We rent injection moulding presses of 80 to 220 t to moulding shops, and the shops ask for a take-out robot with each press. We need a three-axis servo robot that stands on the fixed platen, reaches into the open mould from above, takes the moulding out, turns it face down and lays it beside the press.

Our units run three shifts in warm air with oil mist and plastic dust. Every few months they are unbolted, lifted, trucked and set up again by different people, so a robot must travel as one unit and be quick to put back to work. With the robot parked, a crane must still be able to change the mould. If power or air fails, neither the arm nor the moulding may fall.

The platen has four M16 threads on 290 x 160 mm, and two 10 mm dowels 160 mm apart across its middle. The press talks through a 50-pole Euromap 67 plug.

| Target | Value |
|---|---|
| Load, tool included | 5 kg, centred up to 100 mm off the tool's seat |
| Travel: along the beam, over the mould, down | at least 1,200, 550 and 800 mm |
| Turn of the tool | 90 degrees |
| Into the mould and out (800 mm down, 100 mm across) | at most 3 s |
| Return to the same point | within 0.2 mm |
| Parked reach ahead of the bolt pattern's middle | at most 450 mm |
| Parked size: length, depth, height over platen | at most 2.7 x 1.4 x 1.9 m |
| Length at work | at most 3.0 m |
| Mass | at most 250 kg |
| Supply | 220 V single phase, 2.5 kW continuous; air at 0.5 MPa |
| Volume | 300 a year |
| Works cost | at most 9,000 euros |

## Design

**What the three seconds ask**

A descent of 800 mm at 2 m/s with ramps of 10 m/s² takes 0.8/2 + 2/10 = 0.6 s. A 100 mm approach at 5 m/s² takes 0.28 s. Down, in, grip, out and up, with 0.3 s to settle and 0.3 s to grip, come to about 2.4 s. The ramp also loads the wrist: a 5 kg load that starts upward at 1 g weighs twice as much.

I set the travels at 1,350, 620 and 900 mm, which leaves about an eighth for awkward moulds.

**Keeping the crane's way clear**

A fixed beam over the mould, with the arm running along it, would stand over 900 mm ahead of the bolt pattern's middle even when parked. The limit is 450 mm. So the whole kick beam slides through the carriage and carries the arm on its front end. Parked without a tool, nothing stands more than 377 mm ahead.

The arm is a single stage. A telescopic arm would stand lower, but needs a second guide and belt. One 1,264 mm profile tops out at 1,675 mm, inside the 1.9 m allowed, so the simple arm wins on cost.

The control cabinet hangs on the beam's near end. A cabinet on the floor would be a second thing to lift, and would have cables to part at every move.

**One pedestal under a long beam**

The platen gives one fixing, so the traverse beam overhangs. About 60 kg moves along it, on guide blocks whose middle is 1,400 mm from the foot's at the far end. The pedestal's nose supports the beam out to 692 mm, which leaves 708 mm free. Counting only the beam's top and bottom walls, I = 2 x 190 x 10 x 40² = 6.1 million mm⁴, and the sag is 590 x 708³ / (3 x 70,000 x 6.1 million) = 0.16 mm, before the pedestal's own give. If the support ended at the foot's edge, the free length would be 1,225 mm and the sag five times that.

The pedestal is welded from laser-cut S235. Its foot and top plate are ground after welding, because the heat pulls them out of flat.

The traverse beam is a 6063 extrusion, 190 x 90 mm, with 7,700 mm² of metal: 41 kg. The same section in steel would weigh 118 kg and break the mass limit. A thin steel tube would match the aluminium's weight, but its rail seats and belt land would have to be welded on and machined. At 300 robots a year the shop uses nearly 600 m of profile, which carries a die. The kick beam and arm are extruded too. Each rail seat and its shoulder are milled, so that a rail is simply pushed against its datum.

**Three belts, one motor size**

At 1.6 m/s a screw of 20 mm lead would turn at 4,800 rpm over 1.7 m, and a slim screw whips long before that. A rack costs more and needs open grease above the mouldings. I use open steel-cord belts, 25 mm wide, clamped at both ends of each track. The drive rides on the carrier: two idlers lead the belt up round a 32-tooth pulley, which holds at least 18 teeth.

All three axes use a 600 W motor with a 60 mm flange, 1.91 N m rated and 5.7 N m peak, so one spare covers two axes and only the vertical differs, by its brake. The reducers are 5:1, and 4:1 for the vertical.

| Axis | Needs | Has, rated / peak |
|---|---|---|
| Traverse | 60 kg x 5 m/s² = 300 N | 356 / 1,063 N |
| Kick | 35 kg x 5 m/s² = 175 N | 356 / 1,063 N |
| Vertical | 151 N held; 15.4 kg x 19.8 m/s² = 305 N braking a descent face down | 285 / 851 N |

The traverse load is 60 x (160 / (2π x 5))² = 1,560 kg mm² at the motor, 17 times the rotor's 90. That is high even for the high-inertia motor fitted, and asks for soft tuning.

Belt tension is 550 N. With the kick's peak force on top, one strand can reach 1.6 kN, which puts 2.7 kN on an idler 33 mm out from its plate: 89 N m at the stud's collar. Such a stop is rare, but to keep the 22 mm collar seated, the stud's 7.8 mm neck would need 27 kN of preload: 560 MPa, where C45 yields at 490 at most. The studs must be made thicker.

**An arm that hangs plumb**

With the arm down, the tool is over a metre below its guide blocks, so a small tilt at the head becomes a large error. Each of the head's three joints has two dowels, one in a reamed hole and one in a slot that points to it. The slot takes up the drilling error between them without spoiling the angle.

The size 20 rail on the arm and the four size 15 blocks under the kick beam are lightly loaded. Even all 35 kg at the payload's distance and 2 g would put 35 x 19.6 x 1,146 / 216 = 3.6 kN on the front pair of kick blocks, each rated for 11 kN; the arm's larger blocks carry less.

**Turning the moulding over**

A fourth servo would add a motor, an amplifier and two cables in every chain. The tool needs only two positions, and air is there already, so the cost aim settles it: a 40 mm cylinder of 42 mm stroke drives a crank through a link. The swing uses 40 mm of the stroke, and two stop screws set the ends. A crosshead in a lined guide keeps the link's side thrust off the piston rod.

At 0.5 MPa the push gives 0.5 x 1,257 x 20 = 12.6 N m. The load at its limit asks 5 x 19.6 x 0.124 = 12.2 N m. That is too close, so an upright tool brakes its descent and starts upward at 4 m/s², and asks 5 x 13.8 x 0.124 = 8.6 N m. Down and up then take 0.8/2 + 2/8 + 2/20 = 0.75 s each, and the whole visit to the mould about 2.7 s.

**When power or air fails**

The vertical motor has a 2 N m spring brake; the loaded arm puts 151 x 0.0255 / 4 = 0.96 N m on it. A check valve at the ejector holds the vacuum, and the wrist's valve shuts in its middle position.

**Cables that survive a move**

Three cable chains follow the three axes, with bend radii of 85, 78 and 57 mm. At the drop end the first chain's bend lies 322 mm beyond its tray. A fixed tray of that length would stand 208 mm past the beam's end cap, where a truck or fork would bend it. So the tray has an extension that travels pushed in.

Multi-turn encoders keep their count, so nobody homes the axes after a move.

Traverse and kick have no brakes, and on a truck the 60 kg on the traverse could run 1,350 mm. So a steel bar of 18 x 8 mm on the carriage's edge locks each slide at home: its one screw is taken out, the bar is turned end for end, and its tip sits in a slot in the beam. For work it is turned back, clear of the beam. A truck's hard braking brings 0.8 g. At 1 g the traverse's bar holds 60 x 9.8 = 590 N, 43 mm below its screw: 25 N m. The screw's hole leaves 11.4 x 8² / 6 = 122 mm³ there, which makes 208 MPa where S235 yields at 235, so a jolt past 1.1 g, or a knock through the slot's 0.5 mm of play, starts to bend the bar: it must be made thicker. Its M6 screw takes 3.1 kN at 1 g, about a quarter of what class 8.8 holds.

**Making 300 a year**

Drive plates are milled from 6061, with the reducer's seat and the idlers' threads cut in one set-up, since they set the belt's line. Covers and cabinet are laser cut and folded, which needs no tools of their own. Only the two beam caps are moulded, in ASA with 1 degree of draft. Guides, reducers, valves and switches are bought.

**Building and servicing**

Pedestal, beam and rails come first, then carriage, traverse drive, tray and chain. The kick beam slides in from the front with its head plate on; its drive, the vertical drive and the arm follow, then hood and cabinet. The cabinet's loaded panel is lowered in through the top. In service, one jack screw tensions each belt over 12 mm, and all grease nipples point outward.

**Check against the brief**

| Target | Verdict |
|---|---|
| 5 kg load | Missed in a quick stop at 0.4 MPa, at which the controller stops the cycle: 10.1 N m against 12.2, so the wrist needs a larger bore, then a test. As drawn, at 0.5 MPa it has 3% in hand at 2 g, which a quick stop still brings, and 47% on the gentler ramps, before friction and the tool plate's own weight |
| Travel | Met as drawn: 1,350, 620, 900 mm; the absorbers may take no more than the 150, 70 and 100 mm to spare |
| 90 degree turn | Met: 90 degrees between stops that adjust by 1 degree either way |
| 3 s in the mould | To be tested: 2.7 s worked out |
| 0.2 mm return | Open until the arm's 1.3 mm whip is cured; then to be tested |
| Parked reach | Met: 377 mm; a tool over 130 mm deep must park face down |
| Parked size | Met: 2.40 x 1.25 x 1.68 m |
| Length at work | Met: 2.71 m, over the chain's loop |
| Mass | Met: 220 kg estimated |
| Supply | Met: the cycle runs two servo axes at once at most, so 1,200 W / 0.8 + 100 W = 1.6 kW |
| Nothing falls | Arm at rest met; its run-on from full speed, and the moulding on leaking cups, to be tested |
| Platen and press plug | Met: M16 holes on 290 x 160 mm, 10 mm dowel holes 160 mm apart, 50-pole Euromap 67 socket |
| Warm air, oil mist, dust, three shifts | Not shown: the cabinet's G3 mats let oil mist through, so it needs finer filters or closed cooling; its heat and the belts' life must be worked out |
| Volume | Met: the processes suit 300 a year |
| 9,000 euros | Not costed, which must be done before release; served by the air wrist, the single-stage arm, belts and shared motors |

All four of these weak spots stay open and must be put right:
- The slim arm whips by about 1.3 mm when a kick at 5 m/s² stops with the arm down (40 N at 1,150 mm, I = 0.22 million mm⁴), so the return accuracy depends on settling time. Its 10 Hz swing won't die out in the 0.3 s allowed, so the ramps must be shaped to it, or the arm made deeper.
- The end buffers suit the 250 mm/s creep speed, 1.9 J. A runaway traverse at 1.6 m/s brings 77 J and would destroy them. Shock absorbers sized for full speed and the motor's push, on stops to match, must replace them on all three axes; their stroke has to be worked out and may cost some spare travel.
- At full kick the second chain's loop stands about 250 mm past the beam's tail with nothing under it. It needs a support on the carriage.
- There are no lifting eyes: the beam must be slung. Eyes placed about the parked robot's centre of gravity, still to be worked out together with a way for the slings past hood and kick beam, must be added.

The absorbers, the eyes, the chain's support and the changes to studs, bars, wrist and cabinet are not in the model that follows yet. Please don't release it before it has them all; the gentler ramps, and those shaped to the arm's swing unless it is made deeper, are drive settings, needed by the first run with a tool.

design.py (build123d, millimetres) builds the pieces and their assembly, and ends with product, the parts list, where each made piece names the folder of its shop programs. Its other words: bodies: what moves as one, the first standing still; joins: how the copies of a body hold; joints: a tree, each at 0 in the pose drawn; stops: copies that meet at the end of a range; loops: pins that close a linkage; couples: gears, screws, belts and cables; cables: drawn only; order: each copy with the way it comes from, and how far; show: about six seconds of the product at work; stands: false if it is held, hung or bolted down; mounted: what a wall, door or bench holds; slings: cloth or cord fast to two bodies; yearly: how many are made in a year; spec: the ratings, loads, sizes and flows of such a product; drives: what moves each axis; tools: tool points with their payload. Part 1 of 5:

FILE: design.py
"""Three-axis servo take-out robot for an injection moulding press: traverse, kick and vertical axes, and an air wrist."""

import math
from functools import cache

from build123d import *


X, Y, Z = Vector(1, 0, 0), Vector(0, 1, 0), Vector(0, 0, 1)
CUT = Mode.SUBTRACT

# Strokes, from home: carriage over the pedestal, kick beam drawn back, arm up, tool face upright
TRAVERSE_STROKE, KICK_STROKE, ARM_STROKE, WRIST_SWING = 1350, 620, 900, 90
OVERRUN = 5  # from the end of a stroke to its buffer

# Pedestal
FOOT_L, FOOT_W, FOOT_T = 350, 200, 19.5
FOOT_BOLTS, FOOT_BOLT_D, FOOT_DOWEL_D = (290, 160), 17.5, 10  # M16 bolts into the platen
PEDESTAL_W, PEDESTAL_T, PEDESTAL_TOP = 116, 10, 320
TOP_T, TOP_X0, TOP_X1 = 15.5, -205, 692
SEAT_STOCK = 0.5  # ground off the foot and the top plate once the pedestal is welded
CHEEK_H = PEDESTAL_TOP - TOP_T - FOOT_T
KNEE_H, NOSE_H, WEB_X, RIB_X = 97, 58, 149, 616

# Traverse beam
BEAM_W, BEAM_H, BEAM_X0, BEAM_X1 = 190, 90, -310, 1644
BEAM_WALL, BEAM_WEB, BEAM_PAD, BEAM_PORTS = 10, 8, 16, (104, 60)
LAND_W, LAND_H = 56, 7
BEAM_TOP = PEDESTAL_TOP + BEAM_H
RAIL_GAUGE, RAIL_PITCH = 150, 60
TRAVERSE_RAIL_X0, TRAVERSE_RAIL_L, TRAVERSE_BLOCKS_X = -140, 1680, (-35, 135)
CAP_WALL, CAP_PLAY, CAP_LAP, CAP_SEAT, CAP_DRAFT = 3.5, 0.5, 22, 4.25, 1

# Profile rail guides to ISO 12090: rail width, height, screw, height of its seat; block width, length, top, screw pitches, screw and its depth, grease port
GUIDE_20 = dict(w=20, h=17.5, m=5, seat=9, block_w=44, block_l=77, top=30, pitches=(36, 32), block_m=5, deep=6, nipple=6)
GUIDE_15 = dict(w=15, h=15, m=4, seat=9.7, block_w=34, block_l=61, top=28, pitches=(26, 26), block_m=4, deep=5, nipple=4)
DATUM_H, DATUM_W = 3, 7  # the milled shoulder that each rail is pushed against
NIPPLE_DROP, NIPPLE_THREAD, EXTENSION_L = 6, 5, 100

# End stops: length behind the buffer's face, height of the base and of the buffer, buffer size, places of the screws and of the toe.
# The buffers take an axis at its creep speed of 250 mm/s (2 J at most); from full speed it is braked by its motor.
LARGE_STOP = dict(l=83, base=34, high=48, buffer=(24, 12), screws=(-73, -56), toe=-23)
SMALL_STOP = dict(l=57, base=20, high=36, buffer=(16, 10), screws=(-49, -33), toe=-14)
STOP_W, STOP_SEAT, STOP_M = 20, 10, 8

# Belts HTD 5M, their clamps, pulleys and idlers
BELT_W, BELT_PITCH, BELT_BACK, BELT_TOOTH, BELT_OFF = 25, 5, 1.6, 1.9, 10
CLAMP_W, CLAMP_GRIP, CLAMP_HEEL, CLAMP_H, CLAMP_CAP_T = 48, 42, 20, 20, 3
CLAMP_MIDDLE, CLAMP_SCREWS, CLAMP_TEETH = 20.5, (30, 37), range(3, 40, BELT_PITCH)
CLAMP_RIM, CLAMP_GROOVE = BELT_OFF - 0.2, BELT_OFF - BELT_BACK - BELT_TOOTH - 0.2
# Each belt is tensioned to 550 N, which stretches it by 1 mm a metre; more overloads the reducer's shaft and the idlers' studs
TAKE_UP = 12  # one tooth, the stretch to the pretension, and the rest for bedding in
JACK_Z, JACK_GAP, TENSIONER_L, TENSIONER_H = 12, TAKE_UP / 2 + 1, 14, 24
PULLEY_TEETH, PULLEY_D, PULLEY_W, GROOVE = 32, 49.8, 27, (2.16, 1.56, 0.48)  # ISO 13050 H5M groove: depth, root radius, tip radius
PULLEY_RIM_D, PULLEY_RIM_T, PULLEY_HUB_D, PULLEY_HUB_L, PULLEY_DISC_D, PULLEY_DISC_T = 56, 2, 34, 10, 30, 3
IDLER_D, IDLER_W, IDLER_SPREAD = 40, 29, 25
BEARING_BORE, BEARING_D, BEARING_W, BEARING_RING = 12, 28, 8, 17.1  # 6001-2RS
STUD_M, STUD_L, STUD_COLLAR, STUD_SHOULDER, STUD_FLATS, STUD_FLATS_Z, STUD_TAPPED = 10, 14.5, 22, 16, 19, 4, 11
DRIVE_PLATE_T, BELT_Z = 15, 48

# Planetary reducer and 600 W servo motor with a 60 mm flange
REDUCER_SQUARE, REDUCER_FLANGE, REDUCER_L, REDUCER_PILOT, REDUCER_PCD = 78, 30, 78, 70, 90
SHAFT_D, SHAFT_KEY, SHAFT_KEYWAY = 19, 6, 12.3  # DIN 6885 key 6 x 6
MOTOR_SQUARE, MOTOR_FLANGE, MOTOR_PILOT, MOTOR_PCD, MOTOR_SHAFT = 60, 8, 50, 70, 14
MOTOR_L, BRAKE_MOTOR_L, MOTOR_PLUG = 114, 132, (14, 24, 18)
MOTOR_RATED, MOTOR_PEAK, MOTOR_RPM, MAGNET_D, DRIVE_EFFICIENCY = 1.91, 5.7, 3000, 38, 0.95
REDUCER_RATIO, ARM_REDUCER_RATIO = 5, 4

# Carriage
CARRIAGE_X0, CARRIAGE_X1, CARRIAGE_W, CARRIAGE_T, KICK_SEAT = -175, 182, 280, 20, 15
CARRIAGE_Z = BEAM_TOP + GUIDE_20["top"]
CARRIAGE_TOP = CARRIAGE_Z + CARRIAGE_T
TRAVERSE_AXIS_X, TRAVERSE_REACH = 132, 115
BRACKET_W, BRACKET_FOOT, BRACKET_FOOT_T = 88, 52, 30
KICK_AXIS_Y, KICK_REACH = -51, 80
PILLAR_D, PILLARS = 28, [(x, y) for x in (-15, 55) for y in (-115, 30)]
SPIGOT_D, SPIGOT_L, SPIGOT_PLAY = 16, 3, 0.05  # at both ends of each pillar
DECK_X, DECK_Y = (-54, 72), (-132, 156)
COVER_T, COVER_X1, COVER_Y0, COVER_Y1, COVER_TOP, COVER_CORNER, COVER_BEVEL = 1.5, 180, -150, 102, 600, (51, 62), 17
POST_T, POST_X1, POST_Y0, POST_W, POST_D, POST_LEAN = 3, 50, 70, 75, 60, 30
POST_PLATE_T, POST_FOOT_X, POST_FOOT_L, POST_HEAD_X, POST_HEAD_L = 6, (-42, 54), 108, (-215, -43), 104
SHEET_T = 2
HOOD_T, HOOD_W, HOOD_L, HOOD_WALL, HOOD_SKIRT, HOOD_CROWN, HOOD_INSET = 1.5, 185, 286, 100, 6, 36, 28
HOOD_X, HOOD_Y, HOOD_Z = -133.5, 59, 744
WINDOW_W, WINDOW_H, WINDOW_T, WINDOW_Z = 66, 76, 2, 50
SWITCH_SQUARE, SWITCH_NOSE, SWITCH_TAIL, SWITCH_HOLES, SWITCH_X, SWITCH_Y = 18, 25, 10, 11, 220, -39
FLAG_L, FLAG_W, FLAG_H, SENSING_GAP = 34, 16, 16, 2.5  # the switches see steel up to 4 mm away
DROP_FROM, ZONE_X, ZONE_W, ZONE_T = 800, -30, 12, 8  # from this traverse on, the arm is clear of the press
BAR_W, BAR_T, BAR_HEEL, BAR_L, BAR_SLOT = 18, 8, 10, 46, 8  # transport bars, and the depth of the traverse beam's slot
LIMIT_D, LIMIT_L, LIMIT_RISE, LIMIT_GAP = 8, 30, 13, 2  # the barrel switch at the arm's lower end of stroke

# Kick beam and head
KICK_SIZE, KICK_X, KICK_Y0, KICK_Y1 = 80, -108, -202, 857
KICK_WALL, KICK_PAD, KICK_PORTS = 6, 10, 60
KICK_Z = CARRIAGE_Z + KICK_SEAT + GUIDE_15["top"] + KICK_SIZE / 2
KICK_GAUGE, KICK_RAIL_L, KICK_BLOCKS_Y, KICK_STOP_X = 46, 930, 108, 18
GLIDE_T, GLIDE_Y0 = 5, 158
FLANGE_T, FLANGE_X = 20, (-150, -43)
HEAD_T, HEAD_Z0, HEAD_Z1, BLOCK_PLATE_T, BLOCK_PLATE_H = 16, 469, 674, 12, 196
HEAD_Y = KICK_Y0 - FLANGE_T - HEAD_T
ARM_AXIS_Z, ARM_REACH, ARM_BLOCK_PITCH = 610, 98, 118
GRILLE_X, GRILLE_HALF, GRILLE_RADII, GRILLE_SLOT = -82, 46, (13, 25, 37), 7

# Arm and wrist
ARM_W, ARM_D, ARM_X, ARM_Y, ARM_Z0, ARM_Z1 = 55, 40, -131.5, -274, 406, 1670
ARM_WALL, ARM_PAD, ARM_PORTS = 5, 10, (41, 23)
ARM_RAIL_Z0, ARM_RAIL_L, ARM_LID_T = 455, 1130, 2
ADAPTER_T, ADAPTER_X, ADAPTER_D = 18, (-42.5, 27.5), 52
TUBE_WAY_X, TOOL_SOCKET_Y = -34.5, -17
# Compact cylinder to the RQ table, size 40: four bolts on a 40 square, a female M8 rod that stands 7 out, G1/8 ports and a boss on its head end.
# Its air cushions brake the tool before it lands on a stop screw
CYLINDER_BORE, CYLINDER_STROKE, CYLINDER_W, CYLINDER_L, CYLINDER_BOLTS = 40, 42, 52, 86, 40
CYLINDER_ROD, ROD_OUT, ROD_M, CYLINDER_BOSS, PORT_D, PORT_PITCH = 16, 7, 8, (28, 2), 9.73, 0.907
CRANK, LINK_L, LINK_W, LINK_H = 20, 44, 10, 15
CLEVIS_D, CLEVIS_L, CLEVIS_END, CLEVIS_STUD, CLEVIS_RELIEF = 25, 14, 8, 11, (6.2, 3)
ROD_END = -ROD_OUT - CYLINDER_STROKE / 2 - CRANK  # the swing takes the middle 40 of the stroke
FORK_DROP = CLEVIS_L + LINK_L - CRANK - ROD_END
FORK_W, FORK_H, FORK_SEAT, LUG_W, LUG_NECK, EYE_R = 54, 56.5, 12.5, 29, (-6, 5.5), 10
# Steel-backed PTFE bushes to ISO 3547, which run dry: outside diameter and length; the pivot's have a flange
GUIDE_BUSH, PIVOT_BUSH, LINK_BUSH, BUSH_FLANGE = (28, 50), (12, 12), (10, 10), (18, 1)
PIVOT_D, LINK_PIN_D, PIN_L, ROD_PIN_L, PRESS_FIT, BUSH_PLAY = 10, 8, 55, 20, 0.02, 0.04
SIDE_PLAY, LINK_PLAY = 0.1, 0.2  # on each side of the fork's bushes, and of the link
FLAP_SLOT_Y, GAP_Y, GAP_FLOOR, CRANK_TOP, WRIST_STOP_X, WRIST_STOP_Z = 8.5, 17, -11, -7.5, 8.5, 21
AIR_MPA, AIR_MOST_MPA = 0.5, 0.7
TOOL_W, TOOL_T, TOOL_FACE, TOOL_Z, TOOL_HOLES, TOOL_DOWEL_D = 56, 8, 24, (-36, 28), (42, 48), 5
GUARD_Y, GUARD_X, GUARD_Z, GUARD_DUCT, GUARD_DEPTH, GUARD_LEG_X = -375, (-248, -179), (1185, 1421), 50, 40, -119

# Cable chains: outer width and height, wall, radius of the middle line
TRAVERSE_CHAIN, KICK_CHAIN, ARM_CHAIN = (68, 30, 4, 85), (50, 35, 4, 78), (40, 32, 4, 57)
TRAVERSE_BEND, KICK_BEND, ARM_BEND = (1207, 178, 362), (-121, 720, 663.5), (-201, -300, 1505)
TRAVERSE_RUNS, KICK_RUNS, ARM_RUNS = (1002, 450), (529, 495), (248.5, 995)
CHAIN_END_L = 28
TRAY_X0, TRAY_X1, TRAY_W, TRAY_H, TRAY_HANGERS = -250, 1560, 84, 28, (-220, 660, 1460)
# At the drop end the chain's bend lies at x = 1882. The tray's extension travels pushed in, and is drawn out to 1900 when the robot is set up
TRAY_DRAW, TRAY_LAP, TRAY_PLAY, TRAY_SCREWS_X = 340, 200, 0.2, (-160, -20)

# Cabinet
CABINET_W, CABINET_D, CABINET_H, CABINET_Z, CABINET_R, LID_Y = 390, 488, 488, 30, 38, -40
HUNG_T, DOUBLER_T = 3, 6  # the wall that the cabinet and its door hang by
DOOR_MARGIN, DOOR_T, DOOR_LIP, DOOR_RECESS = 45, 2, 18, 20
SILL_INSET, SILL_W, GASKET_W, GASKET_T, GASKET_SQUEEZE = (9, 4), 16, 10, 5, 1.6
HINGE_H, HINGE_Z, HINGE_PIN = 60, (102, 394), (5, -227)
LOCK_W, LOCK_H, LOCK_X, LOCK_SPINDLE = 38, 145, -333, 48
GROMMET_D, GROMMETS, KNOCKOUT = 24, [(-183, 91), (-183, 42), (-138, 42)], (-4, 43, 50)
VENTS_X, VENTS_Y, VENT_L, VENT_W = (-358, -263), range(-16, 230, 12), 52, 6
PAN_X, PAN_Y, PAN_H, PAN_T = (-363, -205), (-24, 232), 25, 1.5
PANEL_W, PANEL_H, PANEL_Y, PANEL_Z = 330, 420, 222, 234
RELAY_BOARD, VALVE_BOARD, BOARD_T, BOARD_MARGIN, BOARD_STANDOFF = (150, 96), (120, 62), 2, 4.5, 8

# Metric screws: pitch, clearance hole, tap drill, counterbore, head of the cap screw, key
PITCH = {3: 0.5, 4: 0.7, 5: 0.8, 6: 1, 8: 1.25, 10: 1.5}
CLEARANCE = {3: 3.4, 4: 4.5, 5: 5.5, 6: 6.6, 8: 9}
TAP_DRILL = {3: 2.5, 4: 3.3, 5: 4.2, 6: 5, 8: 6.8, 10: 8.5}
COUNTERBORE = {3: 6.5, 4: 8, 5: 9.5, 6: 11, 8: 14}
CAP_HEAD = {3: 5.5, 4: 7, 5: 8.5, 6: 10, 8: 13}
KEY = {3: 2.5, 4: 3, 5: 4, 6: 5, 8: 6}
CAP, BUTTON = "Cap screw", "Button screw"
CLINCH_HOLE, CLINCH_D, CLINCH_H, CLINCH_SHANK = 5.4, 7.9, 2, 0.9  # M4 clinch nut
DOWEL_D, DOWEL_L, DOWEL_PLAY = 6, 20, 0.03
DOWEL_FLOAT = 0.5  # each way, in the slot of a pair's second dowel
LUG_T, LUG_L, EARTH_STUD_L, EARTH_WASHER_T = 1, 16, 12, 0.6


# ---------------------------------------------------------------- features


def frame(origin, z=Z, x=None):
    return Location(Plane(origin, x_dir=x, z_dir=z))


def grid(dx, dy, z=0, x=0, y=0):
    """Places on the corners of a rectangle; two if a side is 0."""
    return [Pos(x + i, y + j, z) for i in sorted({-dx / 2, dx / 2}) for j in sorted({-dy / 2, dy / 2})]


def circle_of(d, count, z=0, start=45):
    return [Rot(0, 0, start + 360 * k / count) * Pos(d / 2, 0, z) for k in range(count)]


def on(places, inner):
    """Each inner place, carried to each of the places."""
    return [p * q for p in (places if isinstance(places, list) else [places]) for q in inner]


def outline(*corners):
    """A face through corners (x, y) or (x, y, radius)."""
    face = Face(Wire.make_polygon([c[:2] for c in corners]))
    for x, y, r in (c for c in corners if len(c) == 3):
        face = face.fillet_2d(r, [face.vertices().sort_by_distance((x, y, 0))[0]])
    return face if face.normal_at().Z > 0 else -face


def oblong(x0, x1, y0, y1, r=0):
    return outline(*[(x, y, r) if r else (x, y) for x, y in ((x0, y0), (x1, y0), (x1, y1), (x0, y1))])


def disc(d, x=0, y=0):
    return Face(Wire.make_circle(d / 2, Plane((x, y, 0))))


def slot(a, b, width):
    a, b = Vector(a), Vector(b)
    side, ahead = Z.cross(b - a).normalized() * width / 2, (b - a).normalized() * width / 2
    return Face(Wire([Edge.make_line(a - side, b - side), Edge.make_three_point_arc(b - side, b + ahead, b + side), Edge.make_line(b + side, a + side), Edge.make_three_point_arc(a + side, a - ahead, a - side)]))


def pad(faces, along, start, end, mode=Mode.ADD):
    """Extrudes sketches from start to end along X (drawn in y, z), Y (in x, z) or Z (in x, y)."""
    plane = Plane.YZ if along == X else Plane.XZ if along == Y else Plane.XY
    faces = faces if isinstance(faces, list) else [faces]
    extrude([f.moved(Pos(along * start) * plane.location) for f in faces], amount=end - start, dir=along, mode=mode)


def block(x0, x1, y0, y1, z0, z1, mode=Mode.ADD):
    pad(oblong(x0, x1, y0, y1), Z, z0, z1, mode)


def peg(d, z0, z1, places=(Pos(),), mode=Mode.ADD):
    with Locations(*[p * Pos(0, 0, (z0 + z1) / 2) for p in places]):
        Cylinder(d / 2, z1 - z0, mode=mode)


def bore(d, z0, z1, places=(Pos(),)):
    peg(d, z0, z1, places, CUT)


def turned(profile, mode=Mode.ADD):
    """Revolves a half section (radius, z) about Z."""
    revolve(outline(*profile).moved(Plane.XZ.location), Axis.Z, mode=mode)


def threaded(m, depth, places):
    """Tapped holes down from the places, drilled three pitches deeper."""
    bore(m, -depth, 0, places)
    bore(TAP_DRILL[m], -depth - 3 * PITCH[m], 0, places)


def hatch(width, height, pitch, wide):
    """Vent slots at 45 degrees that fill a field about the origin."""
    count = int((width + height) / 2 / pitch - 0.5)
    spans = [(k * pitch, max(-height / 2, -width / 2 - k * pitch), min(height / 2, width / 2 - k * pitch)) for k in range(-count, count + 1)]
    return [slot((x + low, low), (x + high, high), wide) for x, low, high in spans]


def ring_slots(radii, wide, spoke, x=0, y=0):
    """A round grille: rings of slots, parted by a cross of spokes."""
    rings = [disc(2 * r + wide) - disc(2 * r - wide) - oblong(-99, 99, -spoke / 2, spoke / 2) - oblong(-spoke / 2, spoke / 2, -99, 99) for r in radii]
    return [f.moved(Pos(x, y)) for ring in rings for f in ring.faces()]


def folded(t, *walls, radii=None):
    """Sheet metal, t thick behind walls drawn to sharp corners (x, y, z) or (x, y, z, radius).

    The first wall runs anticlockwise seen from its face. Each further one is bent from an earlier one along its
    first edge, with an inside radius of t or radii[its number]. Other edges that meet stay an open seam."""
    rims = [[Vector(c[:3]) for c in wall] for wall in walls]
    sides = [list(zip(rim, rim[1:] + rim[:1])) for rim in rims]
    windings = [sum((a.cross(b) for a, b in edges), Vector()).normalized() for edges in sides]
    normals, trims, bends = [windings[0]], [[] for _ in walls], []

    def holds(edge, *points):
        return all(abs((p - edge[0]).length + (edge[1] - p).length - (edge[1] - edge[0]).length) < 1e-6 for p in points)

    def inward(k, edge):
        return windings[k].cross(edge[1] - edge[0]).normalized()

    def strip(k, a, b, into, depth):
        trims[k].append(Face(Wire.make_polygon([a - into * 0.01, b - into * 0.01, b + into * depth, a + into * depth])))

    for k in range(1, len(walls)):
        a, b = sides[k][0]
        parent, edge = next((j, e) for j in range(k) for e in sides[j] if holds(e, a, b))
        way, back, ahead = (b - a).normalized(), inward(parent, edge), inward(k, (a, b))
        normals.append(ahead.cross(back.cross(normals[parent])))
        angle, convex = 180 - back.get_angle(ahead), ahead.dot(normals[parent]) < 0
        radius = (radii or {}).get(k, t) + t * convex
        setback = radius * math.tan(math.radians(angle / 2))
        strip(k, a - way * 3 * t, b + way * 3 * t, ahead, setback)
        strip(parent, a, b, back, setback)
        for end, out in ((a, -way), (b, way)):
            runs_on = holds(edge, end + out * 0.1)
            strip(parent, end, end + out * t * (1 if runs_on else 3), back, setback + t / 2 * runs_on)
        bends.append((parent, k, a, b, back, ahead, angle, convex, radius, setback))
    for k in range(len(walls)):
        for j in (j for j in range(len(walls)) if j != k and not any({j, k} == set(bend[:2]) for bend in bends)):
            for a, b in (e for e in sides[k] if any(holds(e, *f) or holds(f, *e) for f in sides[j])):
                way = (b - a).normalized() * t
                strip(k, a - way, b + way, inward(k, (a, b)), t * math.tan(math.radians(normals[k].get_angle(normals[j]) / 2)) + 0.25)
    faces = []
    for wall, rim, normal, cuts in zip(walls, rims, normals, trims):
        plane = Plane(rim[0], z_dir=normal)
        face = outline(*[(*tuple(plane.to_local_coords(p))[:2], *c[3:]) for p, c in zip(rim, wall)]).moved(plane.location)
        for cut in cuts:
            face = (face - cut).faces().sort_by(SortBy.AREA)[-1]
        faces.append(face)
    solids = [Solid.extrude(face, -normal * t) for face, normal in zip(faces, normals)]
    for parent, k, a, b, back, ahead, angle, convex, radius, setback in bends:
        way, full, normal = (b - a).normalized(), (b - a).length, normals[parent]
        runs = [[(Vector(v) - a).dot(way) for v in faces[j].vertices() if abs((Vector(v) - a).dot(into) - setback) < 1e-4] for j, into in ((parent, back), (k, ahead))]
        low, high = max(0, *map(min, runs)), min(full, *map(max, runs))
        p, q = (a + back * setback + way * s for s in (low + 0.6 * (low > 0.01), high - 0.6 * (high < full - 0.01)))
        axis = Axis(p + normal * (-radius if convex else radius), ahead.cross(back))
        solids.append(Solid.revolve(Face(Wire.make_polygon([p, q, q - normal * t, p - normal * t])), angle, axis))
    return solids[0].fuse(*solids[1:]).clean()


def section_walls(points, along, start, end):
    """The walls of a plain folded section, for folded(): the metal lies left of the points' run, in the plane of pad()."""
    plane = Plane.YZ if along == X else Plane.XZ if along == Y else Plane.XY
    ends = (start, end) if along == Y else (end, start)
    return [[tuple(plane.from_local_coords(p) + along * s) for p, s in ((a, ends[0]), (a, ends[1]), (b, ends[1]), (b, ends[0]))] for a, b in zip(points, points[1:])]


class Screws:
    """Like screws of one joint. A seat lies under a head, and the shank points down its z."""

    every = []

    def __init__(self, body, kind, m, length, seats):
        self.body, self.m, self.length, self.seats = body, m, length, seats
        self.piece = f"{kind} M{m}x{length}"
        first = 1 + sum(len(other.seats) for other in Screws.every if other.piece == self.piece)
        self.copies = [f"{self.piece}-{first + k}" for k in range(len(seats))]
        Screws.every.append(self)

    def seen_from(self, place):
        return on(place.inverse(), self.seats)

    def clear(self, place, sunk=0):
        """Clearance holes in the piece that stands at place; sunk: a counterbore reaches so far above the seat."""
        bore(CLEARANCE[self.m], -self.length, 0.5, self.seen_from(place))
        if sunk:
            bore(COUNTERBORE[self.m], 0, sunk, self.seen_from(place))

    def tap(self, place, further=1.5):
        """Their threads in the piece that stands at place."""
        threaded(self.m, self.length + further, self.seen_from(place))

    def threads(self, place, grip, deep):
        """Their threads in a bought piece, which begins grip under the heads."""
        return [thread(self.m, seat * Pos(0, 0, -grip), deep) for seat in self.seen_from(place)]

    def step(self):
        return put(self.copies, axis_of(self.seats[0]), self.length + 5)


class Nuts:
    """M4 clinch nuts in a sheet, one behind each screw's seat; the sheet's far face lies grip under the heads."""

    every = []

    def __init__(self, body, sheet, seats, grip):
        self.body, self.sheet, self.places = body, f"{sheet}-1", on(seats, [Pos(0, 0, -grip) * Rot(180, 0, 0)])
        first = 1 + sum(len(other.places) for other in Nuts.every)
        self.copies = [f"Clinch nut-{first + k}" for k in range(len(seats))]
        Nuts.every.append(self)

    def holes(self, place):
        bore(CLINCH_HOLE, -HUNG_T, 0, on(place.inverse(), self.places))

    def step(self):
        return put(self.copies, axis_of(self.places[0]), 10)


def reamed(d, depth, places):
    """Blind reamed holes down from the places, which end in the drill's point."""
    bore(d, -depth, 0, places)
    r = round(d / 2 - 0.1, 1)
    with Locations(on(places, [Pos(0, 0, -depth) * Rot(180, 0, 0)])):
        Cone(r, 0, r / math.tan(math.radians(59)), align=(Align.CENTER, Align.CENTER, Align.MIN), mode=CUT)


def dowel_holes(places, place, tight):
    """Holes on either side of a joint's face: reamed tight and blind behind it. Through the plate before it, a reamed hole
    locates the first dowel, and a slot that points to that hole clocks the joint on the second."""
    seats = on(place.inverse(), places)
    if tight:
        reamed(DOWEL_D - PRESS_FIT, DOWEL_L / 2 + 3, seats)
    else:
        first, second = seats
        way = (second.inverse() * first).position.normalized() * DOWEL_FLOAT
        bore(DOWEL_D + DOWEL_PLAY, 0, DOWEL_L, [first])
        extrude(slot(-way, way, DOWEL_D + DOWEL_PLAY).moved(second), amount=DOWEL_L, mode=CUT)


def datum_holes(places, place, t):
    """Reamed through a plate t thick, for two pins that its guide blocks are pushed against."""
    bore(DOWEL_D - PRESS_FIT, -t, 0, on(place.inverse(), places))


def axis_of(place, way=Z):
    return (place * Pos(way)).position - place.position


def listed(vector):
    return [round(v, 4) + 0.0 for v in vector]


def thread(m, place, deep, male=False, pitch=None):
    return {"male": male, "d": m, "pitch": pitch or PITCH[m], "from": listed(place.position), "to": listed((place * Pos(0, 0, -deep)).position)}


def put(copies, way=None, travel=60):
    step = {"put": copies if isinstance(copies, list) else [copies]}
    return step if way is None else {**step, "from": listed(way), "travel": travel}


# ---------------------------------------------------------------- where the pieces stand, and their screws

TOP_AT = Pos(0, 0, PEDESTAL_TOP - TOP_T)
CHEEKS_AT = [Pos(0, y, FOOT_T) for y in (-PEDESTAL_W / 2, PEDESTAL_W / 2 - PEDESTAL_T)]
BEAM_AT = Pos(BEAM_X0, 0, PEDESTAL_TOP + BEAM_H / 2)
BEAM_CAP_AT = Pos(BEAM_X1, 0, PEDESTAL_TOP + BEAM_H / 2)
CARRIAGE_AT = Pos(0, 0, CARRIAGE_Z)
KICK_AT = Pos(KICK_X, KICK_Y0, KICK_Z)
KICK_CAP_AT = frame((KICK_X, KICK_Y1, KICK_Z), Z, Y)
ARM_AT = Pos(ARM_X, ARM_Y, ARM_Z0)
ARM_LID_AT = Pos(ARM_X, ARM_Y, ARM_Z1)
ARM_FACE_X, KICK_UNDER = ARM_X + ARM_W / 2, KICK_Z - KICK_SIZE / 2
ARM_BLOCKS_Z = HEAD_Z0 + BLOCK_PLATE_H / 2
BLOCK_PLATE_AT = Pos(ARM_FACE_X + GUIDE_20["top"], ARM_Y, ARM_BLOCKS_Z)
HEAD_AT = Pos(BLOCK_PLATE_AT.position.X, HEAD_Y, HEAD_Z0)
CABINET_AT = Pos(BEAM_X0, 0, CABINET_Z)


def rail_seats(guide, length):
    count = int((length - RAIL_PITCH / 2) / RAIL_PITCH) + 1
    return [Pos(length / 2 + RAIL_PITCH * (k - (count - 1) / 2), 0, guide["seat"]) for k in range(count)]


def block_seats(guide, grip):
    return grid(*guide["pitches"], guide["top"] + grip)


def grease_port(guide):
    return frame((guide["block_l"] / 2, 0, guide["top"] - NIPPLE_DROP), X)


# Guides: x runs along the rail, z away from the face that carries it. Each block has its grease port toward the open rail.
TRAVERSE_RAILS = grid(0, RAIL_GAUGE, BEAM_TOP, TRAVERSE_RAIL_X0)
TRAVERSE_BLOCKS = [place * Rot(0, 0, 180 * (x < 0)) for x in TRAVERSE_BLOCKS_X for place in grid(0, RAIL_GAUGE, BEAM_TOP, x)]
KICK_RAILS_X = (KICK_X + KICK_GAUGE / 2, KICK_X - KICK_GAUGE / 2)
KICK_RAILS = [frame((x, (KICK_STROKE - KICK_RAIL_L) / 2, KICK_UNDER), -Z, Y) for x in KICK_RAILS_X]
KICK_BLOCKS = [frame((x, side * KICK_BLOCKS_Y, KICK_UNDER), -Z, Y * side) for side in (-1, 1) for x in KICK_RAILS_X]
ARM_RAIL_AT = frame((ARM_FACE_X, ARM_Y, ARM_RAIL_Z0), X, Z)
ARM_BLOCKS = [frame((ARM_FACE_X, ARM_Y, ARM_BLOCKS_Z + side * ARM_BLOCK_PITCH / 2), X, Z * side) for side in (-1, 1)]
EXTENSIONS_AT = on(TRAVERSE_BLOCKS[:2], [grease_port(GUIDE_20)])  # they lead out to the carriage's edge
NIPPLES_AT = on(EXTENSIONS_AT, [Pos(0, 0, EXTENSION_L)]) + on(TRAVERSE_BLOCKS[2:] + ARM_BLOCKS, [grease_port(GUIDE_20)])
SMALL_NIPPLES_AT = on(KICK_BLOCKS, [grease_port(GUIDE_15)])
DATUM_PIN = Pos(0, (GUIDE_20["block_w"] + DOWEL_D) / 2)
TRAVERSE_DATUMS = on([frame((x, -RAIL_GAUGE / 2, CARRIAGE_Z), -Z, X) for x in TRAVERSE_BLOCKS_X], [DATUM_PIN])
ARM_DATUMS = on([BLOCK_PLATE_AT * frame((0, 0, side * ARM_BLOCK_PITCH / 2), -X, Z) for side in (-1, 1)], [DATUM_PIN])

BEAM_SCREWS = Screws("frame", CAP, 8, 30, [frame((TOP_X0 + 48 + 160 * k, y, PEDESTAL_TOP - TOP_T), -Z) for k in range(6) for y in (-RAIL_GAUGE / 2, RAIL_GAUGE / 2)])
TRAVERSE_RAIL_SCREWS = Screws("frame", CAP, 5, 20, on(TRAVERSE_RAILS, rail_seats(GUIDE_20, TRAVERSE_RAIL_L)))
KICK_RAIL_SCREWS = Screws("kick beam", CAP, 4, 16, on(KICK_RAILS, rail_seats(GUIDE_15, KICK_RAIL_L)))
ARM_RAIL_SCREWS = Screws("arm", CAP, 5, 16, on(ARM_RAIL_AT, rail_seats(GUIDE_20, ARM_RAIL_L)))
TRAVERSE_BLOCK_SCREWS = Screws("carriage", CAP, 5, 20, on(TRAVERSE_BLOCKS, block_seats(GUIDE_20, 14.5)))
KICK_BLOCK_SCREWS = Screws("carriage", CAP, 4, 12, on(KICK_BLOCKS, block_seats(GUIDE_15, 7.5)))
ARM_BLOCK_SCREWS = Screws("kick beam", CAP, 5, 12, on(ARM_BLOCKS, block_seats(GUIDE_20, 6.5)))

# Stops: the origin lies under the buffer's face, and x points at what it stops
TRAVERSE_STOPS = [frame((x, y, BEAM_TOP), Z, way) for x, way in ((CARRIAGE_X0 - OVERRUN, X), (CARRIAGE_X1 + TRAVERSE_STROKE + OVERRUN, -X)) for y in (-RAIL_GAUGE / 2, RAIL_GAUGE / 2)]
KICK_STOPS = [frame((KICK_X + KICK_STOP_X, y, KICK_UNDER), -Z, way) for y, way in ((-CARRIAGE_W / 2 - OVERRUN, Y), (CARRIAGE_W / 2 + KICK_STROKE + OVERRUN, -Y))]
ARM_STOPS = [frame((ARM_FACE_X, ARM_Y, z), X, way) for z, way in ((HEAD_Z0 - OVERRUN, Z), (HEAD_Z0 + BLOCK_PLATE_H + ARM_STROKE + 2 * OVERRUN, -Z))]


def stop_seats(stop):
    return [Pos(x, 0, STOP_SEAT) for x in stop["screws"]]


def buffer_seat(stop):
    return frame((-stop["buffer"][1], 0, stop["high"]), X)


TRAVERSE_STOP_SCREWS = Screws("frame", CAP, STOP_M, 25, on(TRAVERSE_STOPS, stop_seats(LARGE_STOP)))
KICK_STOP_SCREWS = [Screws("kick beam", CAP, STOP_M, 20, on(place, stop_seats(SMALL_STOP))) for place in KICK_STOPS]
ARM_STOP_SCREWS = Screws("arm", CAP, STOP_M, 20, on(ARM_STOPS, stop_seats(SMALL_STOP)))

PULLEY_Z = BELT_Z - PULLEY_W / 2 - PULLEY_RIM_T - PULLEY_HUB_L
PULLEY_L = PULLEY_HUB_L + 2 * PULLEY_RIM_T + PULLEY_W
IDLER_Z = BELT_Z - IDLER_W / 2
CLAMP_SEATS = grid(*CLAMP_SCREWS, BELT_OFF + CLAMP_CAP_T, CLAMP_MIDDLE)
BASE_SEATS = grid(0, CLAMP_SCREWS[1], CLAMP_RIM, CLAMP_MIDDLE)
TENSIONER_SEATS = grid(0, CLAMP_SCREWS[1], 12, TENSIONER_L / 2)
JACK_SEAT = frame((TENSIONER_L, 0, JACK_Z), X)
HUB_SCREW_SEAT = frame((0, MOTOR_SHAFT / 2 + 6, -REDUCER_L + 20), Y)


class Drive:
    """A servo axis: motor, reducer, pulley and two idlers on the carrier; the open belt is clamped along the track.

    run: at the mouth of the fixed clamp, x along the belt and z away from its face. at: on the reducer's face, z toward the pulley."""

    def __init__(self, number, name, carrier, track, run, span, at, reach, ratio, plugs):
        self.number, self.name, self.carrier, self.track, self.run, self.span, self.at, self.reach = number, name, carrier, track, run, span, at, reach
        self.ratio = ratio
        self.clamps = [run * Rot(0, 0, 180), run * Pos(span, 0, 0)]
        self.tensioner = self.clamps[1] * Pos(CLAMP_GRIP + CLAMP_HEEL + JACK_GAP, 0, 0)
        self.idler_places = grid(2 * IDLER_SPREAD, 0, y=IDLER_D / 2 - reach)
        self.idlers = on(at, self.idler_places)
        self.reducer = at * Rot(0, 0, plugs)
        self.motor = self.reducer * Pos(0, 0, -REDUCER_L)
        self.pulley = at * Pos(0, 0, PULLEY_Z)
        # A cap has its own screws and keeps its grip while the jack draws the base along; the fixed base hangs on the ends of its slots
        self.cap_screws = [Screws(track, BUTTON, 4, 12, on(clamp, CLAMP_SEATS)) for clamp in self.clamps]
        self.base_screws = Screws(track, CAP, 5, 20, on([self.clamps[0] * Pos(TAKE_UP / 2, 0, 0), self.clamps[1]], BASE_SEATS))
        self.tensioner_screws = Screws(track, CAP, 5, 20, on(self.tensioner, TENSIONER_SEATS))
        self.jack = Screws(track, CAP, 6, 35, [self.tensioner * JACK_SEAT])
        self.reducer_screws = Screws(carrier, CAP, 6, 25, on(at, circle_of(REDUCER_PCD, 4, DRIVE_PLATE_T)))
        self.motor_screws = Screws(carrier, CAP, 5, 16, on(self.motor * Rot(180, 0, 0), circle_of(MOTOR_PCD, 4, MOTOR_FLANGE)))
        self.pulley_screw = Screws(f"{name} pulley", BUTTON, 6, 16, [self.pulley * Pos(0, 0, PULLEY_L + PULLEY_DISC_T)])
        self.idler_screws = Screws(carrier, BUTTON, 5, 10, on(self.idlers, [Pos(0, 0, IDLER_Z + IDLER_W + 1.2)]))

    def tap_track(self, place):
        for screws in (self.base_screws, self.tensioner_screws):
            screws.tap(place, 2)

    def seat(self):
        """The holes of a drive plate that lies from z = 0 up, in the drive's own frame."""
        bore(REDUCER_PILOT, 0, DRIVE_PLATE_T)
        self.reducer_screws.clear(self.at)
        bore(STUD_M, 0, DRIVE_PLATE_T, self.idler_places)

    def stud_threads(self):
        return [thread(STUD_M, place * Pos(0, 0, DRIVE_PLATE_T), DRIVE_PLATE_T) for place in self.idler_places]


BELT_TOP = BEAM_TOP + LAND_H + BELT_OFF
TRAVERSE = Drive(1, "traverse", "carriage", "frame", Pos(-189, 0, BEAM_TOP + LAND_H), 1724,
                 frame((TRAVERSE_AXIS_X, BELT_Z, BELT_TOP + TRAVERSE_REACH), -Y, X), TRAVERSE_REACH, REDUCER_RATIO, -90)
KICK = Drive(2, "kick", "carriage", "kick beam", frame((KICK_X + KICK_SIZE / 2, -139, KICK_Z), X, Y), 884,
             frame((KICK_X + KICK_SIZE / 2 + BELT_OFF + KICK_REACH, KICK_AXIS_Y, KICK_Z + BELT_Z), -Z, Y), KICK_REACH, REDUCER_RATIO, 0)
VERTICAL = Drive(3, "vertical", "kick beam", "arm", frame((ARM_X, ARM_Y + ARM_D / 2, 470), Y, Z), 1104,
                 frame((ARM_X - BELT_Z, ARM_Y + ARM_D / 2 + BELT_OFF + ARM_REACH, ARM_AXIS_Z), X, -Z), ARM_REACH, ARM_REDUCER_RATIO, 90)
DRIVES = [TRAVERSE, KICK, VERTICAL]

# Traverse beam's fittings
TRAY_Z = TRAVERSE_BEND[2] - TRAVERSE_CHAIN[3] - TRAVERSE_CHAIN[1] / 2 - SHEET_T
TRAY_AT = Pos(TRAY_X0, TRAVERSE_BEND[1], TRAY_Z)
HANGER_T, HANGER_W = 4, 50
HANGERS_AT = [Pos(x, BEAM_W / 2, TRAY_Z - drop) for x, drop in zip(TRAY_HANGERS, (0, 0, SHEET_T))]  # the last one carries the extension
TRAY_END_AT = TRAY_AT * Pos(TRAY_X1 - TRAY_X0, 0, 0)
TRAY_OUTSIDE = TRAY_W / 2 + TRAY_PLAY + SHEET_T
TRAY_SCREWS = [Screws("frame", BUTTON, 4, 8, on(TRAY_END_AT, [frame((x, side * TRAY_OUTSIDE, TRAY_H / 2), Y * side) for x in TRAY_SCREWS_X])) for side in (-1, 1)]
TRAY_NUTS = [Nuts("frame", "Tray", screws.seats, TRAY_PLAY + 2 * SHEET_T) for screws in TRAY_SCREWS]
HANGER_SCREWS = Screws("frame", CAP, 6, 12, on(HANGERS_AT, [frame((0, HANGER_T, z), Y) for z in (92, 120)]))
BEAM_CAP_SCREWS = Screws("frame", BUTTON, 5, 12, on(BEAM_CAP_AT, [frame((-CAP_LAP / 2, y, -BEAM_H / 2 - CAP_SEAT), -Z) for y in (-24, 24)]))
KICK_CAP_SCREWS = Screws("kick beam", BUTTON, 5, 10, on(KICK_CAP_AT, [frame((-CAP_LAP / 2, KICK_SIZE / 2 + CAP_SEAT, z), Y) for z in (-12, 12)]))
FLAG_SEATS = grid(20, 0, 10)
TRAVERSE_FLAGS = [Pos(SWITCH_X + x, SWITCH_Y, BEAM_TOP) for x in (0, TRAVERSE_STROKE)]
SPACER_L = SWITCH_X - SWITCH_SQUARE / 2 - CARRIAGE_X1
KICK_FLAGS = [frame((KICK_X - KICK_SIZE / 2, y - 116, CARRIAGE_TOP + SPACER_L + SWITCH_SQUARE + SENSING_GAP + FLAG_W / 2), -X, Y) for y in (0, KICK_STROKE)]
TRAVERSE_FLAG_SCREWS = Screws("frame", CAP, 4, 16, on(TRAVERSE_FLAGS, FLAG_SEATS))
KICK_FLAG_SCREWS = Screws("kick beam", CAP, 4, 16, on(KICK_FLAGS, FLAG_SEATS))
ZONE_L = TRAVERSE_STROKE - DROP_FROM + 2 * OVERRUN
ZONE_AT = frame((ZONE_X + DROP_FROM + ZONE_L / 2, BEAM_W / 2, CARRIAGE_Z - SPACER_L - SWITCH_SQUARE / 2 - 1), Y, X)
ZONE_SCREWS = Screws("frame", CAP, 4, 12, on(ZONE_AT, [Pos(x, 0, ZONE_T - 4.5) for x in (-240, 0, 240)]))

# Carriage
DECK_TOP = KICK.at.position.Z
PILLAR_L = DECK_TOP - DRIVE_PLATE_T - CARRIAGE_TOP
PILLARS_AT = [Pos(x, y, CARRIAGE_TOP) for x, y in PILLARS]
BRACKET_FOOT_AT = Pos(TRAVERSE_AXIS_X, BELT_Z, CARRIAGE_TOP)
BRACKET_FOOT_SCREWS = Screws("carriage", CAP, 6, 35, on(BRACKET_FOOT_AT, grid(70, 28, BRACKET_FOOT_T - 7, y=BRACKET_FOOT / 2)))
BRACKET_SCREWS = Screws("carriage", CAP, 6, 25, on(BRACKET_FOOT_AT, [frame((x, -DRIVE_PLATE_T, 20), -Y) for x in (-20, 0, 20)]))
BRACKET_DOWELS = on(BRACKET_FOOT_AT, [frame((x, 0, 8), -Y) for x in (-22, 22)])
PILLAR_SCREWS = Screws("carriage", CAP, 8, 130, [Pos(x, y, DECK_TOP) for x, y in PILLARS])
COVER_AT = Pos(0, COVER_Y0, CARRIAGE_Z)
COVER_FRONT_SCREWS = Screws("carriage", BUTTON, 4, 10, [frame((x, COVER_Y0, CARRIAGE_Z + CARRIAGE_T / 2), -Y) for x in (18, 110)])
COVER_TOP_SCREWS = Screws("carriage", BUTTON, 4, 10, grid(36, 0, COVER_TOP, TRAVERSE_AXIS_X - 4, BELT_Z - DRIVE_PLATE_T / 2))
POST_AT = Pos(POST_X1, POST_Y0, DECK_TOP)
POST_H = HOOD_Z - DECK_TOP
POST_SHIFT = POST_H * math.tan(math.radians(POST_LEAN))
POST_MIDDLE = POST_Y0 + POST_D / 2
POST_FOOT_AT, POST_HEAD_AT = Pos(0, POST_MIDDLE, DECK_TOP), Pos(0, POST_MIDDLE, HOOD_Z - POST_PLATE_T)
POST_FOOT_SCREWS = Screws("carriage", CAP, 6, 20, on(POST_FOOT_AT, grid(72, 88, POST_PLATE_T, sum(POST_FOOT_X) / 2)))
POST_HEAD_SCREWS = Screws("carriage", BUTTON, 5, 8, on(POST_HEAD_AT, grid(140, 84, POST_PLATE_T + SHEET_T, sum(POST_HEAD_X) / 2)))
HOOD_AT = Pos(HOOD_X, HOOD_Y, HOOD_Z)
HOOD_SCREWS = [Screws("carriage", BUTTON, 4, 6, on(HOOD_AT, [frame((side * HOOD_W / 2, y, 13), X * side) for y in (-100, 100)])) for side in (-1, 1)]
HOOD_NUTS = [Nuts("carriage", "Hood floor", screws.seats, HOOD_T + SHEET_T) for screws in HOOD_SCREWS]
WINDOW_AT = HOOD_AT * frame((-4, -HOOD_L / 2 + HOOD_T, WINDOW_Z), Y, X)
FLOOR_AT = HOOD_AT * Pos(0, 0, SHEET_T)
MANIFOLD_AT, EJECTOR_AT = FLOOR_AT * Pos(-54, -62, 0), FLOOR_AT * Pos(-4, -84, 0)
VALVE_BOARD_AT = FLOOR_AT * Pos(51, -76, BOARD_STANDOFF - SHEET_T) * Rot(0, 0, 90)
MANIFOLD_SCREWS = Screws("carriage", BUTTON, 4, 10, on(MANIFOLD_AT * Rot(180, 0, 0), grid(0, 90, SHEET_T)))
EJECTOR_SCREWS = Screws("carriage", BUTTON, 4, 10, on(EJECTOR_AT * Rot(180, 0, 0), grid(0, 70, SHEET_T)))
CHAIN_ARM_T, CHAIN_ARM_W = 5, 68
CHAIN_ARM_AT = Pos(151, 112, CARRIAGE_TOP)
CHAIN_ARM_SCREWS = Screws("carriage", CAP, 6, 16, on(CHAIN_ARM_AT, [Pos(x, 14, CHAIN_ARM_T) for x in (-20, 0, 20)]))
SHOE_AT = Pos(130, TRAVERSE_BEND[1], TRAVERSE_BEND[2] + TRAVERSE_CHAIN[3] - TRAVERSE_CHAIN[1] / 2 - SHEET_T)
# Transport bars of traverse and kick, drawn as at work: turned end for end, each reaches into its beam's slot and locks the slide at home
BARS_AT = [frame((CARRIAGE_X0, 44, CARRIAGE_Z + CARRIAGE_T / 2), -X, Z), frame((KICK_X - 4, CARRIAGE_W / 2, CARRIAGE_Z + KICK_SEAT / 2), Y, -Z)]
BAR_SCREWS = [Screws("carriage", CAP, 6, 16, [place * Pos(0, 0, BAR_T)]) for place in BARS_AT]

# Inductive switches: z rises from the face they are screwed to, x points to the sensing end. Traverse and kick have a flag at each end of
# the stroke, and the kick's switch senses through its top; the arm's two see the steel caps of its belt clamps; one more reads the drop zone.
SWITCH_SEATS = grid(0, SWITCH_HOLES, SWITCH_SQUARE - 3)
SPACERS_AT = [frame((CARRIAGE_X1, SWITCH_Y, BEAM_TOP + FLAG_H + SENSING_GAP + SWITCH_NOSE), X, -Z), frame((CARRIAGE_X0 + 14, -88, CARRIAGE_TOP), Z, -Y),
              frame((ZONE_X, BEAM_W / 2 + ZONE_T + SENSING_GAP + SWITCH_NOSE, CARRIAGE_Z), -Z, -Y)]
TRAVERSE_SWITCH_AT, KICK_SWITCH_AT, ZONE_SWITCH_AT = on(SPACERS_AT, [Pos(0, 0, SPACER_L)])
ARM_CAP_Y = ARM_Y + ARM_D / 2 + BELT_OFF + CLAMP_CAP_T
ARM_SWITCH_AT = frame((ARM_X, ARM_CAP_Y + SENSING_GAP + SWITCH_NOSE, HEAD_Z0), -Z, -Y)
LIMIT_AT = frame((ARM_X, ARM_CAP_Y + LIMIT_GAP, HEAD_Z1 + LIMIT_RISE), Y)
LIMIT_NUT_AT = frame((ARM_X, HEAD_Y + HEAD_T, HEAD_Z1 + LIMIT_RISE), Y, X)
SPACER_SCREWS = [Screws("carriage", CAP, 3, 50, on(place, SWITCH_SEATS)) for place in (TRAVERSE_SWITCH_AT, KICK_SWITCH_AT, ZONE_SWITCH_AT)]
ARM_SWITCH_SCREWS = Screws("kick beam", CAP, 3, 25, on(ARM_SWITCH_AT, SWITCH_SEATS))

# Head: each of its three joints has two dowels, which keep the arm plumb
FLANGE_SCREWS = Screws("kick beam", CAP, 6, 30, on(KICK_AT * frame((0, 0, 0), -Y, X), grid(KICK_PORTS, KICK_PORTS, 13)))
HEAD_SCREWS = Screws("kick beam", CAP, 8, 25, on(frame((KICK_X, HEAD_Y + 8.5, HEAD_Z0 + 48), -Y, X), grid(24, 56)))
FLANGE_DOWELS = on(KICK_AT * frame((0, 0, 0), -Y, X), [Pos((KICK_SIZE - KICK_PAD) / 2, 12), Pos(0, (KICK_PAD - KICK_SIZE) / 2)])
PLATE_DOWELS = on(frame((KICK_X, HEAD_Y + HEAD_T, HEAD_Z0 + 47), -Y, X), grid(0, 78))
BLOCK_PLATE_SCREWS = Screws("kick beam", BUTTON, 6, 16, on(BLOCK_PLATE_AT, [frame((6, HEAD_Y + HEAD_T / 2 - ARM_Y, z), X) for z in (-84, -28, 28, 84)]))
HEAD_DOWELS = on(BLOCK_PLATE_AT, [frame((0, HEAD_Y + HEAD_T / 2 - ARM_Y, z), X) for z in (-56, 56)])
MOTOR_PLATE_X = VERTICAL.at.position.X
MOTOR_PLATE_SCREWS = Screws("kick beam", CAP, 6, 20, [frame((MOTOR_PLATE_X + 8, HEAD_Y + HEAD_T / 2, z), -X) for z in (482, 516, 550, HEAD_Z1 - HEAD_T / 2)])
GRILLE_AT = Pos(GRILLE_X, VERTICAL.at.position.Y, ARM_AXIS_Z)
GRILLE_BACK = 54
GRILLE_SCREWS = Screws("kick beam", BUTTON, 4, 10, grid(0, 44, ARM_AXIS_Z + GRILLE_HALF + COVER_T, MOTOR_PLATE_X + DRIVE_PLATE_T / 2, VERTICAL.at.position.Y))
GUIDE_AT = Pos(MOTOR_PLATE_X, ARM_BEND[1] + ARM_CHAIN[3] + ARM_CHAIN[1] / 2, ARM_BEND[2] - ARM_RUNS[1])
GUIDE_SCREWS = Screws("kick beam", BUTTON, 5, 10, on(GUIDE_AT, [frame((-SHEET_T, 20, z), -X) for z in (52, 100, 136)]))

# Arm and wrist
ARM_LID_SCREWS = Screws("arm", BUTTON, 5, 10, on(ARM_LID_AT, grid(*ARM_PORTS, ARM_LID_T)[::2]))
ADAPTER_SCREWS = Screws("arm", CAP, 5, 25, on(ARM_AT * Rot(180, 0, 0), grid(*ARM_PORTS, 12)))
CYLINDER_AT = ARM_AT * Pos(0, 0, -ADAPTER_T - CYLINDER_L)
CYLINDER_SCREWS = Screws("arm", CAP, 5, 110, on(CYLINDER_AT * Rot(180, 0, 0), grid(CYLINDER_BOLTS, CYLINDER_BOLTS, FORK_SEAT)))
PIVOT_AT = CYLINDER_AT * Pos(0, -CRANK, -FORK_DROP)
CRANK_PIN_AT = PIVOT_AT * Pos(0, CRANK, -CRANK)
ROD_PIN_AT = CRANK_PIN_AT * Pos(0, 0, LINK_L)
ALONG_X = Rot(0, 90, 0)
GUIDE_SEAT = FORK_H - 2
BUSHES_AT = [PIVOT_AT * frame((side * LUG_W / 2, 0, 0), X * -side) for side in (-1, 1)]
# The two stop screws go into the front of the fork's lug: the tool plate's back lands on one head, and its crank on the other tip
WRIST_STOPS_AT = on(PIVOT_AT, [frame((side * WRIST_STOP_X, LUG_NECK[0], WRIST_STOP_Z), -Y, Z) for side in (-1, 1)])
UPRIGHT_OUT, UPRIGHT_L, FLAT_IN, FLAT_L = TOOL_FACE - TOOL_T + LUG_NECK[0], 14, LUG_NECK[0] + CRANK_TOP, 20
TOOL_PORTS_X = (-11, 3)
TOOL_FITTINGS = on(ARM_AT, [Pos(x, 0, 0) for x in TOOL_PORTS_X] + [frame((x, ADAPTER_D / 2, -ADAPTER_T / 2), Y) for x in TOOL_PORTS_X])

TOOL_SOCKET_AT = ARM_AT * frame((TUBE_WAY_X, TOOL_SOCKET_Y, -ADAPTER_T), -Z, Y)
CYLINDER_PORTS = [frame((0, CYLINDER_W / 2, z), Y, -X) for z in (11, CYLINDER_L - 8)]
FITTINGS_AT, VACUUM_FITTINGS_AT, THROTTLES_AT = TOOL_FITTINGS[::2], TOOL_FITTINGS[1::2], on(CYLINDER_AT, CYLINDER_PORTS)
REEDS_AT = on(CYLINDER_AT, [frame((14, CYLINDER_W / 2, z), Y, Z) for z in (24, CYLINDER_L - 20)])
REED_SCREWS = Screws("arm", BUTTON, 3, 8, on(REEDS_AT, [Pos(-7, 0, 5)]))
GUARD_AT = Pos(GUARD_X[0], GUARD_Y, GUARD_Z[0])
GUARD_HOLE_X = ARM_X - 7
GUARD_SCREWS = Screws("arm", BUTTON, 4, 8, [frame((GUARD_HOLE_X, ARM_Y - ARM_D / 2 - SHEET_T, GUARD_Z[0] + z), -Y) for z in (-9, GUARD_DUCT + 9)])

# Cable chains: the origin is the middle of the bend, the runs lie toward -x, and the first run is at +z
TRAVERSE_CHAIN_AT, KICK_CHAIN_AT, ARM_CHAIN_AT = Pos(TRAVERSE_BEND), frame(KICK_BEND, Z, Y), frame(ARM_BEND, -Y, Z)


def chain_seats(chain, run, level, way):
    """Two screws that come through a sheet into the captive nuts of an end link."""
    return [frame((-run + 14, y, level * chain[3] + way * (chain[1] / 2 + SHEET_T)), Z * way) for y in (-chain[0] / 4, chain[0] / 4)]


TRAVERSE_CHAIN_SCREWS = [Screws(body, BUTTON, 4, 6, on(TRAVERSE_CHAIN_AT, chain_seats(TRAVERSE_CHAIN, run, level, -1))) for body, run, level in zip(("carriage", "frame"), TRAVERSE_RUNS, (1, -1))]
ARM_CHAIN_SCREWS = [Screws(body, BUTTON, 4, 6, on(ARM_CHAIN_AT, chain_seats(ARM_CHAIN, run, level, level))) for body, run, level in zip(("arm", "kick beam"), ARM_RUNS, (1, -1))]
KICK_CHAIN_SCREWS = [Screws("carriage", BUTTON, 4, 6, on(KICK_CHAIN_AT, chain_seats(KICK_CHAIN, KICK_RUNS[0], 1, -1))),
                     Screws("kick beam", BUTTON, 4, 12, on(KICK_CHAIN_AT, grid(0, 26, -KICK_CHAIN[3] - KICK_CHAIN[1] / 2 + SHEET_T, -KICK_RUNS[1] - 52)))]
GLIDE_AT = Pos(KICK_BEND[0], GLIDE_Y0, KICK_Z + KICK_SIZE / 2)
GLIDE_L = KICK_Y1 - CAP_LAP - 1 - GLIDE_Y0

# Cabinet: the origin lies under the middle of the wall that meets the beam
CABINET_FRONT, FRAME_Y = -CABINET_D / 2, -CABINET_D / 2 + DOOR_RECESS
SILL_Y = CABINET_FRONT + DOOR_T + GASKET_T - GASKET_SQUEEZE
CABINET_SCREWS = Screws("frame", CAP, 8, 30, on(BEAM_AT * frame((0, 0, 0), -X, Y), grid(*BEAM_PORTS, HUNG_T + DOUBLER_T)))
LID_SCREWS = Screws("frame", BUTTON, 4, 8, on(CABINET_AT, [p for y in (-15, 100, 215) for p in grid(CABINET_W - 32, 0, CABINET_H, -CABINET_W / 2, y)]))
PAN_AT = CABINET_AT * Pos(0, 0, CABINET_H - SHEET_T - PAN_H) * Rot(90, 0, 0)
PAN_POSTS = on(CABINET_AT, grid(0, 170, CABINET_H - SHEET_T - PAN_H, (sum(VENTS_X) + VENT_L) / 2, sum(PAN_Y) / 2))
PAN_POST_D = 7.1  # M4 clinch standoff
PAN_SCREWS = Screws("frame", BUTTON, 4, 8, on(PAN_POSTS, [Pos(0, 0, PAN_H + SHEET_T)]))
HINGES_AT = [CABINET_AT * Pos(*HINGE_PIN, z) for z in HINGE_Z]
HINGE_WALL_SCREWS, HINGE_DOOR_SCREWS = (Screws(body, BUTTON, 4, length, on(HINGES_AT, [frame((3 - HINGE_PIN[0], y, z), X) for z in (-20, 20)])) for body, length, y in (("frame", 10, 19), ("door", 8, -6.5)))
LOCK_AT = CABINET_AT * frame((LOCK_X, CABINET_FRONT, CABINET_H / 2), -Y, X)
SPINDLE_AT = LOCK_AT * Pos(0, LOCK_SPINDLE, 0)
CAM_Z, CAM_T, CAM_W, CAM_L, CAM_RAMP = -DOOR_RECESS - SHEET_T, 6, 26, 50, (10, 5)
LOCK_SCREWS = Screws("door", BUTTON, 4, 6, on(LOCK_AT * Rot(180, 0, 0), grid(0, LOCK_H - 12, DOOR_T)))
CAM_SCREW = Screws("latch", BUTTON, 5, 10, [SPINDLE_AT * frame((0, 0, CAM_Z - CAM_T), -Z)])
GROMMETS_AT = on(CABINET_AT, [frame((0, y, z), X) for y, z in GROMMETS])
ENTRY_SIZE = (62, 20)
ENTRY_AT = frame((BEAM_X0, TRAVERSE_BEND[1], TRAVERSE_BEND[2] - TRAVERSE_CHAIN[3]), X, Y)
ENTRY_SCREWS = Screws("frame", BUTTON, 4, 16, on(ENTRY_AT, grid(ENTRY_SIZE[0] + 20, 0, 10)))
REGULATOR_AT = frame((BEAM_X0, 120, 170), X, Y)
REGULATOR_SCREWS = Screws("frame", BUTTON, 4, 8, on(REGULATOR_AT, grid(56, 0, 2, y=30)))
WALL_NUTS = Nuts("frame", "Beam wall", on(HINGE_WALL_SCREWS.seats, [Pos(0, 0, -3)]) + on(ENTRY_SCREWS.seats, [Pos(0, 0, -10)]) + on(REGULATOR_SCREWS.seats, [Pos(0, 0, -2)]), HUNG_T)
LEDGE_NUTS = [Nuts("frame", "Beam wall", LID_SCREWS.seats[1::2], SHEET_T + HUNG_T), Nuts("frame", "Outer wall", LID_SCREWS.seats[::2], 2 * SHEET_T)]
DOOR_NUTS = Nuts("door", "Door", HINGE_DOOR_SCREWS.seats, 3 + DOOR_T)
FAN_SIZE, FAN_HOLES, FAN_FILTER_T = 120, 105, 2
FAN_AT = CABINET_AT * frame((-CABINET_W + SHEET_T, -70, 110), X, Y)
FAN_FILTER_AT = FAN_AT * Rot(180, 0, 0) * Pos(0, 0, SHEET_T)
FAN_SCREWS = Screws("frame", BUTTON, 4, 12, on(FAN_FILTER_AT, grid(FAN_HOLES, FAN_HOLES, FAN_FILTER_T)))
MOUNT_D, MOUNT_KEY = 22, (3.2, 13)  # IEC 60947-5-1 mounting hole, 22.3 mm with its key notch
